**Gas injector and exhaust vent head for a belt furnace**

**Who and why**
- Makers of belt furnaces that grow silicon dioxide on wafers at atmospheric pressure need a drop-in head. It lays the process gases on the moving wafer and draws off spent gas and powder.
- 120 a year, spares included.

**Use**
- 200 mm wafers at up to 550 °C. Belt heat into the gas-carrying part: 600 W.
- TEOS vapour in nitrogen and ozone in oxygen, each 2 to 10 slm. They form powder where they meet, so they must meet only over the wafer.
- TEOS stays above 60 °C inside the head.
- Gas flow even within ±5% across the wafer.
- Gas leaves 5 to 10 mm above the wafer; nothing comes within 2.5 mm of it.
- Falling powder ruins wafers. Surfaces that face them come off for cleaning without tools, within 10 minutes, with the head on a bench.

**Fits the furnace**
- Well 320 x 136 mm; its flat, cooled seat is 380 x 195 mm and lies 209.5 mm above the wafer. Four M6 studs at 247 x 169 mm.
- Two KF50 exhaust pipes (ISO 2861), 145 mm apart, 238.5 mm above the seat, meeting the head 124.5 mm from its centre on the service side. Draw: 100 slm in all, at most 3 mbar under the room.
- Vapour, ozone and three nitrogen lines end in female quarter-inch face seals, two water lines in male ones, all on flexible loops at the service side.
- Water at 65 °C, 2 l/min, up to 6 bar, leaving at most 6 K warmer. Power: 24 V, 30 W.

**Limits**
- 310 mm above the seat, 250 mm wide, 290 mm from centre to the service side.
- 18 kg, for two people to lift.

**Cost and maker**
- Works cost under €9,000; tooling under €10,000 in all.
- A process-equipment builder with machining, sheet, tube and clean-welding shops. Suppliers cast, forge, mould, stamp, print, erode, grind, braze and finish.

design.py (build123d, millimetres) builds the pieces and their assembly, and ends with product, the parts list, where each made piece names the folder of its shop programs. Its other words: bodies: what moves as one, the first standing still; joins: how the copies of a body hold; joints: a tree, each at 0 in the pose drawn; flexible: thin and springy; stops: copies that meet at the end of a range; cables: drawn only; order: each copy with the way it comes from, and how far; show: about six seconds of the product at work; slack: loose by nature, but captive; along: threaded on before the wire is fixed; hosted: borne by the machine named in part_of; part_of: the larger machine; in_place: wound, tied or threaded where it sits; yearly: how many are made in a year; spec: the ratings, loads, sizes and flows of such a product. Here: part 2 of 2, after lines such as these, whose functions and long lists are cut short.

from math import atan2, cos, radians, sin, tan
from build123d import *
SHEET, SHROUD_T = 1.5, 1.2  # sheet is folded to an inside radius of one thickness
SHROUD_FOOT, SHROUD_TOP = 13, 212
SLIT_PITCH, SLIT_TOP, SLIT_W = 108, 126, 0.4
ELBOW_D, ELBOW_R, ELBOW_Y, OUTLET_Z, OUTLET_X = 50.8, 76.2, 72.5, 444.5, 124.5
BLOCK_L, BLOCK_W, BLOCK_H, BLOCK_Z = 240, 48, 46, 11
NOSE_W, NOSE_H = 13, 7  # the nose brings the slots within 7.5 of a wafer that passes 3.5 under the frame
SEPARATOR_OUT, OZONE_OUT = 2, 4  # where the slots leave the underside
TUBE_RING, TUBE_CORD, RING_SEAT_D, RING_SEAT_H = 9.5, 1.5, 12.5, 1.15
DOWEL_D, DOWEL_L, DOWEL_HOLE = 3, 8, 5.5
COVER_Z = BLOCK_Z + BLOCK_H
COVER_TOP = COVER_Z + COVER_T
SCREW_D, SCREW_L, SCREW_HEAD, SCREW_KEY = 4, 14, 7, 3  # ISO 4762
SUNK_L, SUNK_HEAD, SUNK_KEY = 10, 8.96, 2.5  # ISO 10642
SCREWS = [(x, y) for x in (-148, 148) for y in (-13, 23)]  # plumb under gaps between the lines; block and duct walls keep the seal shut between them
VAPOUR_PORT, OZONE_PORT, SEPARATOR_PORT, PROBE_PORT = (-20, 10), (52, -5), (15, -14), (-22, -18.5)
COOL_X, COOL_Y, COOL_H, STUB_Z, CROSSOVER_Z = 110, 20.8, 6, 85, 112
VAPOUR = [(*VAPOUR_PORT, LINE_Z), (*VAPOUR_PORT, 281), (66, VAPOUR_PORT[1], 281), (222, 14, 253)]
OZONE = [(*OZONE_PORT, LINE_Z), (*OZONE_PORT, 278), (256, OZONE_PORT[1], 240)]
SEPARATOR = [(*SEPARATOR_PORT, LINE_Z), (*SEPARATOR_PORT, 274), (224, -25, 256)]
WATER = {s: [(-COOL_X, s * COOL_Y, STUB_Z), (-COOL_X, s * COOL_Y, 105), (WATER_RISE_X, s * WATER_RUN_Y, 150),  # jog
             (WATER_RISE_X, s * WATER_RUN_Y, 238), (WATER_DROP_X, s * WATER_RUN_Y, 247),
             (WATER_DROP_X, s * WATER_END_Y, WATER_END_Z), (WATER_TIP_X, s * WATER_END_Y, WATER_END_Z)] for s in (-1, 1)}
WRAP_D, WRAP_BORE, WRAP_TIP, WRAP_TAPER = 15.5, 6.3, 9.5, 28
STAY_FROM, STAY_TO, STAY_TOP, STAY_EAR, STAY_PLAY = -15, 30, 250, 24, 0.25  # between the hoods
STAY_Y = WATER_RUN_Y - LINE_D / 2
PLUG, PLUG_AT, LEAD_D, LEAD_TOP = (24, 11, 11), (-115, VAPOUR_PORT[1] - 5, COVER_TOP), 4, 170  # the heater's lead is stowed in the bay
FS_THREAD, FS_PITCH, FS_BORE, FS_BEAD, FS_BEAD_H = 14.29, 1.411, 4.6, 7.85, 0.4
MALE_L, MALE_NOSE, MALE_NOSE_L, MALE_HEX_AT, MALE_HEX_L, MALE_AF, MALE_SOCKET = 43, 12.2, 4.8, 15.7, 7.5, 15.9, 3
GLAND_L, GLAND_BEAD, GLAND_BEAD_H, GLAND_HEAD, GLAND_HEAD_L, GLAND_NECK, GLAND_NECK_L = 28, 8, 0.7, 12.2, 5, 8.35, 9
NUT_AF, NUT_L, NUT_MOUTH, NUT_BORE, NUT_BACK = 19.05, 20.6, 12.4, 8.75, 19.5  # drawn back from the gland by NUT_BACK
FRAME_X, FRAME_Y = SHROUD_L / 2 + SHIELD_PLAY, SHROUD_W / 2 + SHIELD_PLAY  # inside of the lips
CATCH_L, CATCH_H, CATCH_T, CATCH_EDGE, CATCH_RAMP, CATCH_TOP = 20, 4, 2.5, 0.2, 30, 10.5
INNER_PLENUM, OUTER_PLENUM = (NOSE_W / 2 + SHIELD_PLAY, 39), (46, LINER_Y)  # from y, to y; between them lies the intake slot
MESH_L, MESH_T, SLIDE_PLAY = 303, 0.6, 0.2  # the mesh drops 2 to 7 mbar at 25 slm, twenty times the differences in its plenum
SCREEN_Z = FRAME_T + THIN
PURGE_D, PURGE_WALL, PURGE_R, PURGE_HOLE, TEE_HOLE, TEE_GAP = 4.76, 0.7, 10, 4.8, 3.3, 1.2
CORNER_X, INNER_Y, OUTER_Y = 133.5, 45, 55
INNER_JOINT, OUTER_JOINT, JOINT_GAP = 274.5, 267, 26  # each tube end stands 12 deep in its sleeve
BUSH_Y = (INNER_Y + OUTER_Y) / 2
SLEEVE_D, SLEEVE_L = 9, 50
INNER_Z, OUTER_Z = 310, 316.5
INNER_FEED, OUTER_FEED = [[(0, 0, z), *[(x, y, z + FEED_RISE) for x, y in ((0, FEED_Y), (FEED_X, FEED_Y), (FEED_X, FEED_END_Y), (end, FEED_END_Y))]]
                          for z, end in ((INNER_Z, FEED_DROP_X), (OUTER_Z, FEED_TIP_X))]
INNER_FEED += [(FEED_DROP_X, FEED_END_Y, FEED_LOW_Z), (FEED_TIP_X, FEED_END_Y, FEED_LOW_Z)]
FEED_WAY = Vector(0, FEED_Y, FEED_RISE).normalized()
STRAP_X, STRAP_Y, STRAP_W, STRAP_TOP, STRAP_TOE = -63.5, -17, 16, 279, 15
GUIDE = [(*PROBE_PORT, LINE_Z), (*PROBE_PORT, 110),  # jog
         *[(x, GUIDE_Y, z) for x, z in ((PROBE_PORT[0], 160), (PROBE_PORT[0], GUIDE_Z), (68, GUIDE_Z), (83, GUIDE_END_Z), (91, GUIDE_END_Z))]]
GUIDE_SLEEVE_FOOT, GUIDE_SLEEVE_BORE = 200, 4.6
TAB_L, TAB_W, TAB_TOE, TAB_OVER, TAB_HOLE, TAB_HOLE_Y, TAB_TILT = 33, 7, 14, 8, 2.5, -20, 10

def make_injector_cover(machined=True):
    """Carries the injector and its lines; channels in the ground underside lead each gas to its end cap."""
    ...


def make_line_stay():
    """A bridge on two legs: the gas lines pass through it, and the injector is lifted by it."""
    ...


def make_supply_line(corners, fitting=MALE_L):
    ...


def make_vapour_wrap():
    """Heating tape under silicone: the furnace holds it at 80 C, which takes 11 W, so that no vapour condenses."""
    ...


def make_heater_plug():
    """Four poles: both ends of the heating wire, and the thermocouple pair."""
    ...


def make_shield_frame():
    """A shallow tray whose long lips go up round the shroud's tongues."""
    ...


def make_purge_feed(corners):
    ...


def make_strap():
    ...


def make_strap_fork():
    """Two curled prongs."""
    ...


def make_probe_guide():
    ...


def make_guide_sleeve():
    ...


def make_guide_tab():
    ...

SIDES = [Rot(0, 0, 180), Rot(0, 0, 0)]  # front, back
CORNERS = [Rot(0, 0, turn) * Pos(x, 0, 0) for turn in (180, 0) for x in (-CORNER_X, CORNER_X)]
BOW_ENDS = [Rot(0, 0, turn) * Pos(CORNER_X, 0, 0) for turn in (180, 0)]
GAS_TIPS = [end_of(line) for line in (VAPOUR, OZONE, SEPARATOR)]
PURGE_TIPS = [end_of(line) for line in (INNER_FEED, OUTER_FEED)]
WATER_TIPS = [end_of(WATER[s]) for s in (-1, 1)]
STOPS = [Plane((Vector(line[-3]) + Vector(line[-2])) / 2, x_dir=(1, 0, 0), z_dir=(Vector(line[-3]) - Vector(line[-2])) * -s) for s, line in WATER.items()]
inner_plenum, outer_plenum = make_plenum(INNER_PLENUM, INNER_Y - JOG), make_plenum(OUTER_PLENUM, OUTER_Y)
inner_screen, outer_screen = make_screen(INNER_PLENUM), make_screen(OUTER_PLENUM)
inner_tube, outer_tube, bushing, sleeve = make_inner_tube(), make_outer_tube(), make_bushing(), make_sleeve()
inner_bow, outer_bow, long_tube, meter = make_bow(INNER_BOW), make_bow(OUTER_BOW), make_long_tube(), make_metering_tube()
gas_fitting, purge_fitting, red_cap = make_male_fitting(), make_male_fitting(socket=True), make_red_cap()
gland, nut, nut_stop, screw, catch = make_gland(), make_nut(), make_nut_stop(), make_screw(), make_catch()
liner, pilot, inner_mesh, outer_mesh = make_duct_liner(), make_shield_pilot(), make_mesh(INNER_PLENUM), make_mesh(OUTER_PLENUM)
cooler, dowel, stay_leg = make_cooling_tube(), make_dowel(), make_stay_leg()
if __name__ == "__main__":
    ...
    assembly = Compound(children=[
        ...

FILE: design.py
        Pos(0, 0, COVER_Z) * make_injector_cover(),  # Injector cover-1
        *[Pos(x, y, COVER_TOP) * screw for x, y in SCREWS],  # Screw
        Pos() * make_supply_line(VAPOUR),  # Vapour line-1
        Pos() * make_supply_line(OZONE),  # Ozone line-1
        Pos() * make_supply_line(SEPARATOR),  # Separator line-1
        Pos() * make_supply_line(WATER[-1], GLAND_L),  # Water inlet line-1
        Pos() * make_supply_line(WATER[1], GLAND_L),  # Water outlet line-1
        Pos() * make_vapour_wrap(),  # Vapour wrap-1
        Pos(PLUG_AT) * make_heater_plug(),  # Heater plug-1
        *[Pos(STAY_FROM, y, COVER_TOP) * Rot(90, 0, 0) * stay_leg for y in (SHEET - STAY_Y, STAY_Y)],  # Stay leg
        Pos(0, 0, STAY_TOP - SHEET) * make_line_stay(),  # Line stay-1
        *[tip.location * gas_fitting for tip in GAS_TIPS],  # Gas fitting
        *[tip.location * gland for tip in WATER_TIPS],  # Water gland
        *[tip.offset(NUT_BACK).location * nut for tip in WATER_TIPS],  # Water nut
        *[place.location * nut_stop for place in STOPS],  # Nut stop
        Pos(STRAP_X, STRAP_Y, 0) * make_strap(),  # Strap-1
        Pos(STRAP_X - SHEET, STRAP_Y, 0) * make_strap_fork(),  # Strap fork-1
        Pos() * make_probe_guide(),  # Probe guide-1
        Pos() * make_guide_sleeve(),  # Guide sleeve-1
        Pos(GUIDE[-1]) * Rot(TAB_TILT, 0, 0) * Pos(0, 0, -PURGE_D / 2) * make_guide_tab(),  # Guide tab-1
        Pos() * make_shield_frame(),  # Shield frame-1
        *[side * Pos(x * SLIT_PITCH / 2, FRAME_Y, CATCH_TOP) * Rot(90, 0, 180) * catch for side in SIDES for x in (-1, 1)],  # Catch
        *[side * pilot for side in SIDES],  # Shield pilot
        *[side * Pos(0, 0, SCREEN_Z) * inner_screen for side in SIDES],  # Inner screen
        *[side * Pos(0, 0, SCREEN_Z) * outer_screen for side in SIDES],  # Outer screen
        *[side * Pos(0, 0, SCREEN_Z) * inner_mesh for side in SIDES],  # Inner mesh
        *[side * Pos(0, 0, SCREEN_Z) * outer_mesh for side in SIDES],  # Outer mesh
        *[side * Pos(0, 0, SCREEN_Z) * inner_plenum for side in SIDES],  # Inner plenum
        *[side * Pos(0, 0, SCREEN_Z) * outer_plenum for side in SIDES],  # Outer plenum
        *[corner * Pos(0, INNER_Y, 0) * inner_tube for corner in CORNERS],  # Inner tube
        *[corner * Pos(0, OUTER_Y, 0) * outer_tube for corner in CORNERS],  # Outer tube
        *[corner * Pos(0, BUSH_Y, SHROUD_TOP) * bushing for corner in CORNERS],  # Bushing
        *[corner * Pos(0, y, z) * sleeve for y, z in ((INNER_Y, INNER_JOINT), (OUTER_Y, OUTER_JOINT)) for corner in CORNERS],  # Sleeve
        *[end * inner_bow for end in BOW_ENDS],  # Inner bow
        *[end * outer_bow for end in BOW_ENDS],  # Outer bow
        *[Pos(0, 0, z) * long_tube for z in (INNER_Z, OUTER_Z)],  # Long tube
        Pos() * make_purge_feed(INNER_FEED),  # Inner feed-1
        Pos() * make_purge_feed(OUTER_FEED),  # Outer feed-1
        *[tip.location * purge_fitting for tip in PURGE_TIPS],  # Purge fitting
        *[tip.location * red_cap for tip in GAS_TIPS + PURGE_TIPS],  # Red cap
    ])

STEEL = "stainless steel 316L"
BRUSHED = ["Base plate", "Duct wall", "Shroud half", "Support flange", "Hood saddle", "Hood back", "Hood front", "Elbow bracket", "Injector block",
           "Feed cap", "Return cap", "Metering tube", "Injector cover", "Strap", "Strap fork", "Guide tab", "Shield frame", "Catch", "Inner screen",
           "Outer screen", "Inner plenum", "Outer plenum", "Duct liner", "Tube flange", "Line stay", "Stay leg", "Shield pilot"]
POLISHED = ["Elbow", "Clamp flange", "Vapour line", "Ozone line", "Separator line", "Water inlet line", "Water outlet line", "Probe guide",
            "Inner tube", "Outer tube", "Inner bow", "Outer bow", "Long tube", "Inner feed", "Outer feed", "Cooling tube", "Crossover"]
FITTING = {"material": STEEL, "finish": "stainless"}
MALE_THREAD = [{"male": True, "d": FS_THREAD, "pitch": FS_PITCH, "from": [0, 0, MALE_NOSE_L], "to": [0, 0, MALE_HEX_AT]}]
FEMALE = "face seal gland and nut 1/4, tube 6.35, 28 long"


def joins(kind, *pairs):
    return [[a, b, kind] for a, b in pairs]


def put(*copies, way=(0, 0, 1), travel=30):
    return {"put": list(copies), "from": list(way), "travel": travel}


def copies(name, count):
    return [f"{name}-{n + 1}" for n in range(count)]


PAIR = ((1, -1), (2, 1))  # number of the copy, and its side: front, back
GAS_LINES = ["Vapour line-1", "Ozone line-1", "Separator line-1"]
WATER_LINES = ["Water inlet line-1", "Water outlet line-1"]
RINGS = (("Inner", 1), ("Outer", 2))
MALES = copies("Gas fitting", 3) + copies("Purge fitting", 2)
NUTS = ("inlet nut", "outlet nut")
CAPS, COOLERS, METERS, LEGS = ("Feed cap-1", "Return cap-1"), copies("Cooling tube", 2), copies("Metering tube", 5), copies("Stay leg", 2)
SPENT = {1: ("Base plate", "Injector O-ring", "Shield frame"), 4: ("Catch", "Inner tube", "Outer tube"),  # what the spent gas touches, by count
         2: ("Inner screen", "Outer screen", "Inner mesh", "Outer mesh", "Inner plenum", "Outer plenum", "Shroud half", "Duct wall", "Duct liner",
             "Hood saddle", "Hood back", "Hood front", "Elbow", "Clamp flange")}


def hood_steps(n, s):
    return [{"group": f"hood {n}", "steps": [
        put(f"Hood saddle-{n}"), put(f"Hood back-{n}", way=(0, -s, 0)), put(f"Hood front-{n}", way=(0, s, 0)), put(f"Elbow-{n}"),
        put(f"Clamp flange-{n}", way=(1, 0, 0)), put(f"Elbow bracket-{n}", way=(0, -s, 0))]}, put(f"@hood {n}")]


def plenum_steps(ring, n):
    return [{"group": f"{ring} shield {n}", "steps": [
        put(f"{ring} plenum-{n}"), put(f"{ring} tube-{2 * n - 1}", f"{ring} tube-{2 * n}"),
        *[put(f"{ring} {piece}-{n}", way=(0, 0, -1)) for piece in ("mesh", "screen")]]}, put(f"@{ring} shield {n}")]


def manifold_steps(ring, n):
    return [{"group": f"{ring} manifold", "steps": [
        put(f"Long tube-{n}"), put(f"{ring} bow-1", way=(-1, 0, 0)), put(f"{ring} bow-2", way=(1, 0, 0)), put(f"{ring} feed-1", way=FEED_WAY),
        put(f"Purge fitting-{n}", way=(1, 0, 0))]}, {"put": [f"@{ring} manifold"], "path": [[0, 0, 45], [60, 0, 0], [0, 0, 230]]}]


def line_steps(line, *fittings):
    return [{"group": line[:-2], "steps": [put(line), *fittings]}, put("@" + line[:-2], travel=260)]


product = {
    "name": "APCVD injector and vent assembly",
    "yearly": 120,
    "part_of": "belt APCVD furnace",
    "pieces": {
        **{name: {"folder": name.lower().replace(" ", "_"), "material": STEEL, "finish": finish}
           for names, finish in ((BRUSHED, "stainless"), (POLISHED, "polished stainless")) for name in names},
        "Bushing": {"folder": "bushing", "material": "silicone", "finish": "#f4f4f0 rubber"},
        "Sleeve": {"folder": "sleeve", "material": "rubber FKM", "finish": "black rubber"},
        "Guide sleeve": {"bought": f"FKM hose {GUIDE_SLEEVE_BORE} x {SLEEVE_D}", "material": "rubber FKM", "finish": "black rubber", "grams": 17},
        "Vapour wrap": {"bought": "silicone line heating tape 24 V 20 W with thermocouple K and thermal fuse", "material": "silicone", "finish": "#c8481e rubber", "grams": 85},
        "Heater plug": {"bought": "4-pole cable plug 24 V", "material": "PA6", "finish": "black plastic", "grams": 5},
        **{f"{ring} mesh": {"bought": f"sintered wire mesh filter strip 316L, 10 um, {MESH_T} thick", **FITTING, "grams": grams}
           for ring, grams in (("Inner", 27), ("Outer", 9))},
        "Seat O-ring": {"bought": "O-ring FKM 290 x 3.5", "material": "rubber FKM", "finish": "black rubber", "grams": 16},
        "Injector O-ring": {"bought": "O-ring FKM 202 x 3", "material": "rubber FKM", "finish": "black rubber", "grams": 8},
        "Tube O-ring": {"bought": f"O-ring FKM {TUBE_RING} x {TUBE_CORD}", "material": "rubber FKM", "finish": "black rubber", "grams": 0.1},
        "Screw": {"bought": f"ISO4762 M{SCREW_D}x{SCREW_L}", "material": "stainless steel 316", "finish": "stainless"},  # fitted with PFPE anti-seize
        "Flange screw": {"bought": f"ISO10642 M{SCREW_D}x{SUNK_L}", "material": "stainless steel 316", "finish": "stainless"},
        "Dowel": {"bought": f"ISO2338 {DOWEL_D}x{DOWEL_L}", "material": "stainless steel 316", "finish": "stainless"},
        "Gas fitting": {"bought": "face seal 1/4 male, butt weld 6.35, 43 long", **FITTING, "grams": 29, "threads": MALE_THREAD, "hosted": True},  # nuts on the furnace's lines
        "Purge fitting": {"bought": "face seal 1/4 male, socket weld 4.76, 43 long", **FITTING, "grams": 29, "threads": MALE_THREAD, "hosted": True},
        "Water gland": {"bought": FEMALE, **FITTING, "grams": 8},
        "Water nut": {"bought": FEMALE, **FITTING, "grams": 25,
                      "threads": [{"male": False, "d": FS_THREAD, "pitch": FS_PITCH, "from": [0, 0, -NUT_MOUTH], "to": [0, 0, -1]}]},
        "Nut stop": {"bought": "grip ring for a plain 6.35 shaft", "material": "stainless spring steel 301", "finish": "stainless", "grams": 0.4, "flexible": True},
        "Red cap": {"bought": "push-on thread protector cap 9/16", "material": "LDPE", "finish": "#e6323c plastic", "grams": 1, "flexible": True},
    },
    "bodies": {"head": [], "inlet nut": ["Water nut-1"], "outlet nut": ["Water nut-2"]},
    "joins": [
        *joins("weld", ("Shroud half-1", "Shroud half-2"), *[pair for n, _ in PAIR for pair in (  # TIG, argon behind the seam; the base plate from below
            (f"Duct liner-{n}", f"Duct wall-{n}"),
            (f"Duct wall-{n}", "Base plate-1"), (f"Shroud half-{n}", "Base plate-1"), (f"Shroud half-{n}", "Duct wall-1"), (f"Shroud half-{n}", "Duct wall-2"),
            (f"Shroud half-{n}", "Support flange-1"), (f"Hood back-{n}", f"Hood saddle-{n}"), (f"Hood front-{n}", f"Hood saddle-{n}"),
            (f"Hood back-{n}", f"Duct wall-{n}"), (f"Hood saddle-{n}", f"Duct wall-{n}"), (f"Hood front-{n}", f"Shroud half-{n}"),
            (f"Elbow-{n}", f"Hood saddle-{n}"), (f"Clamp flange-{n}", f"Elbow-{n}"), (f"Elbow bracket-{n}", f"Elbow-{n}"), (f"Elbow bracket-{n}", f"Hood back-{n}"))]),
        *joins("press", *[(dowel, "Injector block-1") for dowel in copies("Dowel", 6)]),
        *joins("braze", *[(cap, "Injector block-1") for cap in CAPS]),  # nickel foil, in vacuum; then the three tops are ground as one
        *joins("braze", *[(piece, "Injector cover-1") for piece in ("Injector block-1", *CAPS, *COOLERS)],  # a second, cooler run; stop-off on the seal faces
               *[(tube, "Injector block-1") for tube in COOLERS]),
        *joins("braze", *[(tube, "Tube flange-1") for tube in METERS]),  # in a jig
        *joins("weld", *[(piece, "Injector cover-1") for piece in (*GAS_LINES, *LEGS, "Strap-1", "Probe guide-1")],  # pulsed laser
               *[(leg, "Line stay-1") for leg in LEGS],
               *zip(WATER_LINES, COOLERS), *[(tube, "Crossover-1") for tube in COOLERS], *zip(WATER_LINES, LEGS),
               ("Strap fork-1", "Strap-1"), ("Guide tab-1", "Probe guide-1")),
        *joins("weld", *zip(GAS_LINES, copies("Gas fitting", 3)), *zip(WATER_LINES, copies("Water gland", 2))),  # orbital; the glands, close to a bend, by hand
        *joins("weld", *[pair for ring, n in RINGS for pair in (
            (f"{ring} feed-1", f"Long tube-{n}"), (f"{ring} feed-1", f"Purge fitting-{n}"), (f"{ring} bow-1", f"Long tube-{n}"), (f"{ring} bow-2", f"Long tube-{n}"))]),
        *joins("weld", *[pair for ring, _ in RINGS for n, _ in PAIR for pair in (
            (f"{ring} screen-{n}", f"{ring} plenum-{n}"), (f"{ring} screen-{n}", "Shield frame-1"),  # to the frame at one end only
            (f"{ring} tube-{2 * n - 1}", f"{ring} plenum-{n}"), (f"{ring} tube-{2 * n}", f"{ring} plenum-{n}"))]),
        *joins("weld", *[(catch, "Shield frame-1") for catch in copies("Catch", 4)]),  # at its two ends only
        *joins("weld", *[(pilot, "Shield frame-1") for pilot in copies("Shield pilot", 2)]),
        *joins("snap", *[(f"Shroud half-{(k + 1) // 2}", f"Catch-{k}") for k in range(1, 5)]),  # a tongue gives 2, at 11 N and 50 MPa; a thumb frees two with 30 N
        *joins("press", *[(f"Bushing-{k}", f"Duct wall-{(k + 1) // 2}") for k in range(1, 5)]),  # it pulls out by hand
        *joins("press", *[(f"{ring} tube-{k}", f"Bushing-{k}") for ring, _ in RINGS for k in range(1, 5)]),  # a lip that slides at 3 N and carries nothing
        *joins("press", *[(tube, f"Sleeve-{4 * n - 4 + k}") for ring, n in RINGS for k, bow in zip(range(1, 5), (2, 1, 1, 2))
                          for tube in (f"{ring} tube-{k}", f"{ring} bow-{bow}")],
               ("Guide sleeve-1", "Probe guide-1"), *zip(copies("Red cap", 5), MALES)),  # stretched on
        *joins("press", ("Seat O-ring-1", "Support flange-1"), ("Injector O-ring-1", "Injector cover-1")),  # pinched by the nubs of their grooves
        ["Heater plug-1", "Injector cover-1", "rests"],
        ["Vapour wrap-1", "Vapour line-1", "press"],  # tape, wound under tension and fused to itself
        *joins("clamp", *zip(copies("Nut stop", 2), WATER_LINES)),
    ],
    "cables": [{"d": LEAD_D, "finish": "black rubber", "through": [  # four cores
        ["head", [VAPOUR_PORT[0] - WRAP_D / 2, VAPOUR_PORT[1], STUB_Z], [-1, 0, 0]], ["head", [STRAP_X, VAPOUR_PORT[1], LEAD_TOP], [-1, 0, 0]],
        ["head", [PLUG_AT[0] + PLUG[0] / 2, PLUG_AT[1], COVER_TOP + PLUG[2] / 2], [-1, 0, 0]]]}],
    # A nut also goes further back, round the bend as far as its stop ring
    "joints": [{"name": name, "type": "turn-slide", "on": "head", "moves": name, "at": tip.origin, "axis": [1, 0, 0], "range": [0, NUT_BACK], "slack": True}
               for name, tip in zip(NUTS, WATER_TIPS)],
    "stops": [{"joint": name + ".slide", "at": NUT_BACK, "between": [f"Water nut-{n + 1}", f"Water gland-{n + 1}"]} for n, name in enumerate(NUTS)],
    "order": [
        put("Base plate-1"),
        *[step for n, s in PAIR for step in ({"group": f"duct {n}", "steps": [put(f"Duct wall-{n}"), put(f"Duct liner-{n}", way=(0, s, 0))]},
                                             put(f"@duct {n}", way=(0, s, 0)))],
        *[put(f"Shroud half-{n}", way=(0, s, 0), travel=140) for n, s in PAIR],
        put("Support flange-1"),
        *[step for n, s in PAIR for step in hood_steps(n, s)],
        {"group": "injector", "steps": [
            {"group": "brazed block", "steps": [
                put("Injector block-1"),
                *[step for n, s in PAIR for step in (put(f"Dowel-{2 * n - 1}", f"Dowel-{2 * n}", way=(s, 0, 0)), put(CAPS[n - 1], way=(s, 0, 0)))],
                put("Dowel-5", "Dowel-6"), *[put(COOLERS[n - 1], way=(0, s, 0)) for n, s in PAIR], put("Injector cover-1", travel=40)]},
            put("@brazed block"), put("Crossover-1"), put(*LEGS), put("Line stay-1"),
            *[step for n, tip in enumerate(GAS_TIPS) for step in line_steps(GAS_LINES[n], put(f"Gas fitting-{n + 1}", way=-tip.z_dir))],
            *[step for n, _ in PAIR for step in line_steps(  # the ring is opened with pliers and slid on from the line's end
                WATER_LINES[n - 1], put(f"Nut stop-{n}", way=-STOPS[n - 1].y_dir), put(f"Water gland-{n}", f"Water nut-{n}", way=(1, 0, 0)))],
            *line_steps("Probe guide-1", put("Guide tab-1", way=(0, 0, -1)), {"put": ["Guide sleeve-1"], "along": "Probe guide-1"}),
            *line_steps("Strap-1", put("Strap fork-1", way=(-1, 0, 0))),
            {"put": ["Vapour wrap-1"], "in_place": "wound"}, put("Heater plug-1"),
            put(*copies("Tube O-ring", 5), way=(-1, 0, 0)),
            {"group": "metering set", "steps": [put("Tube flange-1"), put(*METERS, way=(1, 0, 0))]}, put("@metering set", way=(-1, 0, 0), travel=280),
            put(*copies("Flange screw", 2), way=(-1, 0, 0)), put("Injector O-ring-1", way=(0, 0, -1), travel=70)]},
        put("@injector", travel=480),
        *[{"put": [f"Screw-{n + 1}"], "path": [[0, 0, 160], [0, SCREWS[0][1] - y, 0], [0, 0, 120]] if y > 0 else [[0, 0, 280]]} for n, (_, y) in enumerate(SCREWS)],
        {"group": "shield", "steps": [put("Shield frame-1"), put(*copies("Catch", 4)), *[step for ring, _ in RINGS[::-1] for n, _ in PAIR for step in plenum_steps(ring, n)],
                                      put(*copies("Shield pilot", 2))]},
        put("@shield", way=(0, 0, -1), travel=280),
        put(*copies("Bushing", 4), travel=80),
        put(*copies("Sleeve", 8), travel=60),
        *[step for ring, n in RINGS for step in manifold_steps(ring, n)],
        *[put(f"Red cap-{n + 1}", way=-tip.z_dir) for n, tip in enumerate(GAS_TIPS + PURGE_TIPS)],
        put("Seat O-ring-1", way=(0, 0, -1), travel=220),
    ],
    "spec": {
        "mates": [*[[f"Clamp flange-{n}", "KF50 flange", [OUTLET_X, s * ELBOW_Y, OUTLET_Z], [1, 0, 0]] for n, s in PAIR],
                  *[[name, "face seal 1/4 male", tip.origin, -tip.z_dir] for name, tip in zip(MALES, GAS_TIPS + PURGE_TIPS)],
                  *[[f"Water nut-{n + 1}", "face seal 1/4 female", tip.origin, -tip.z_dir] for n, tip in enumerate(WATER_TIPS)]],
        "wetted": [*copies("Gas fitting", 3), *GAS_LINES, "Injector cover-1", "Injector block-1", *CAPS, *METERS, "Tube flange-1", *copies("Tube O-ring", 5),
                   *[copy for count, names in SPENT.items() for name in names for copy in copies(name, count)]],
        "meets": ["TEOS", "O3", "O2", "N2"], "wafer": 200, "bar": 6, "grams": 15400, "volts": 24, "watts": 20, "hot": {"Vapour wrap-1": 80},
        "range_c": [20, 550],  # of the wafer; warm water holds the injector near 70, and plastics and rubber stay under 200
        "loads": [{"in": line, "bar": 6} for line in WATER_LINES],
        "flows": [
            {"of": "water", "bar": 6, "in": WATER_TIPS[0].offset(3).origin, "out": WATER_TIPS[1].offset(3).origin, "bore": 3},
            *[{"of": gas, "bar": 0.5, "in": tip.offset(3).origin, "out": [0, out, BLOCK_Z - NOSE_H / 2]}
              for gas, tip, out in zip(("TEOS vapour in nitrogen", "ozone in oxygen", "nitrogen"), GAS_TIPS, (0, OZONE_OUT, SEPARATOR_OUT))],
            *[{"of": "nitrogen", "bar": 0.1, "in": tip.offset(3).origin, "out": [0, (a + b) / 2, SCREEN_Z + 2]}
              for tip, (a, b) in zip(PURGE_TIPS, (INNER_PLENUM, OUTER_PLENUM))],
            *[{"of": "spent gas", "in": [0, s * (INNER_PLENUM[1] + OUTER_PLENUM[0]) / 2, BLOCK_Z / 2], "out": [OUTLET_X - 5, s * ELBOW_Y, OUTLET_Z], "bore": 8}
              for _, s in PAIR]]},
    "show": [*[{"move": {name + ".slide": NUT_BACK, name + ".turn": 180}, "seconds": 2} for name in NUTS],
             {"move": {name + way: 0 for name in NUTS for way in (".slide", ".turn")}, "seconds": 2}],
}
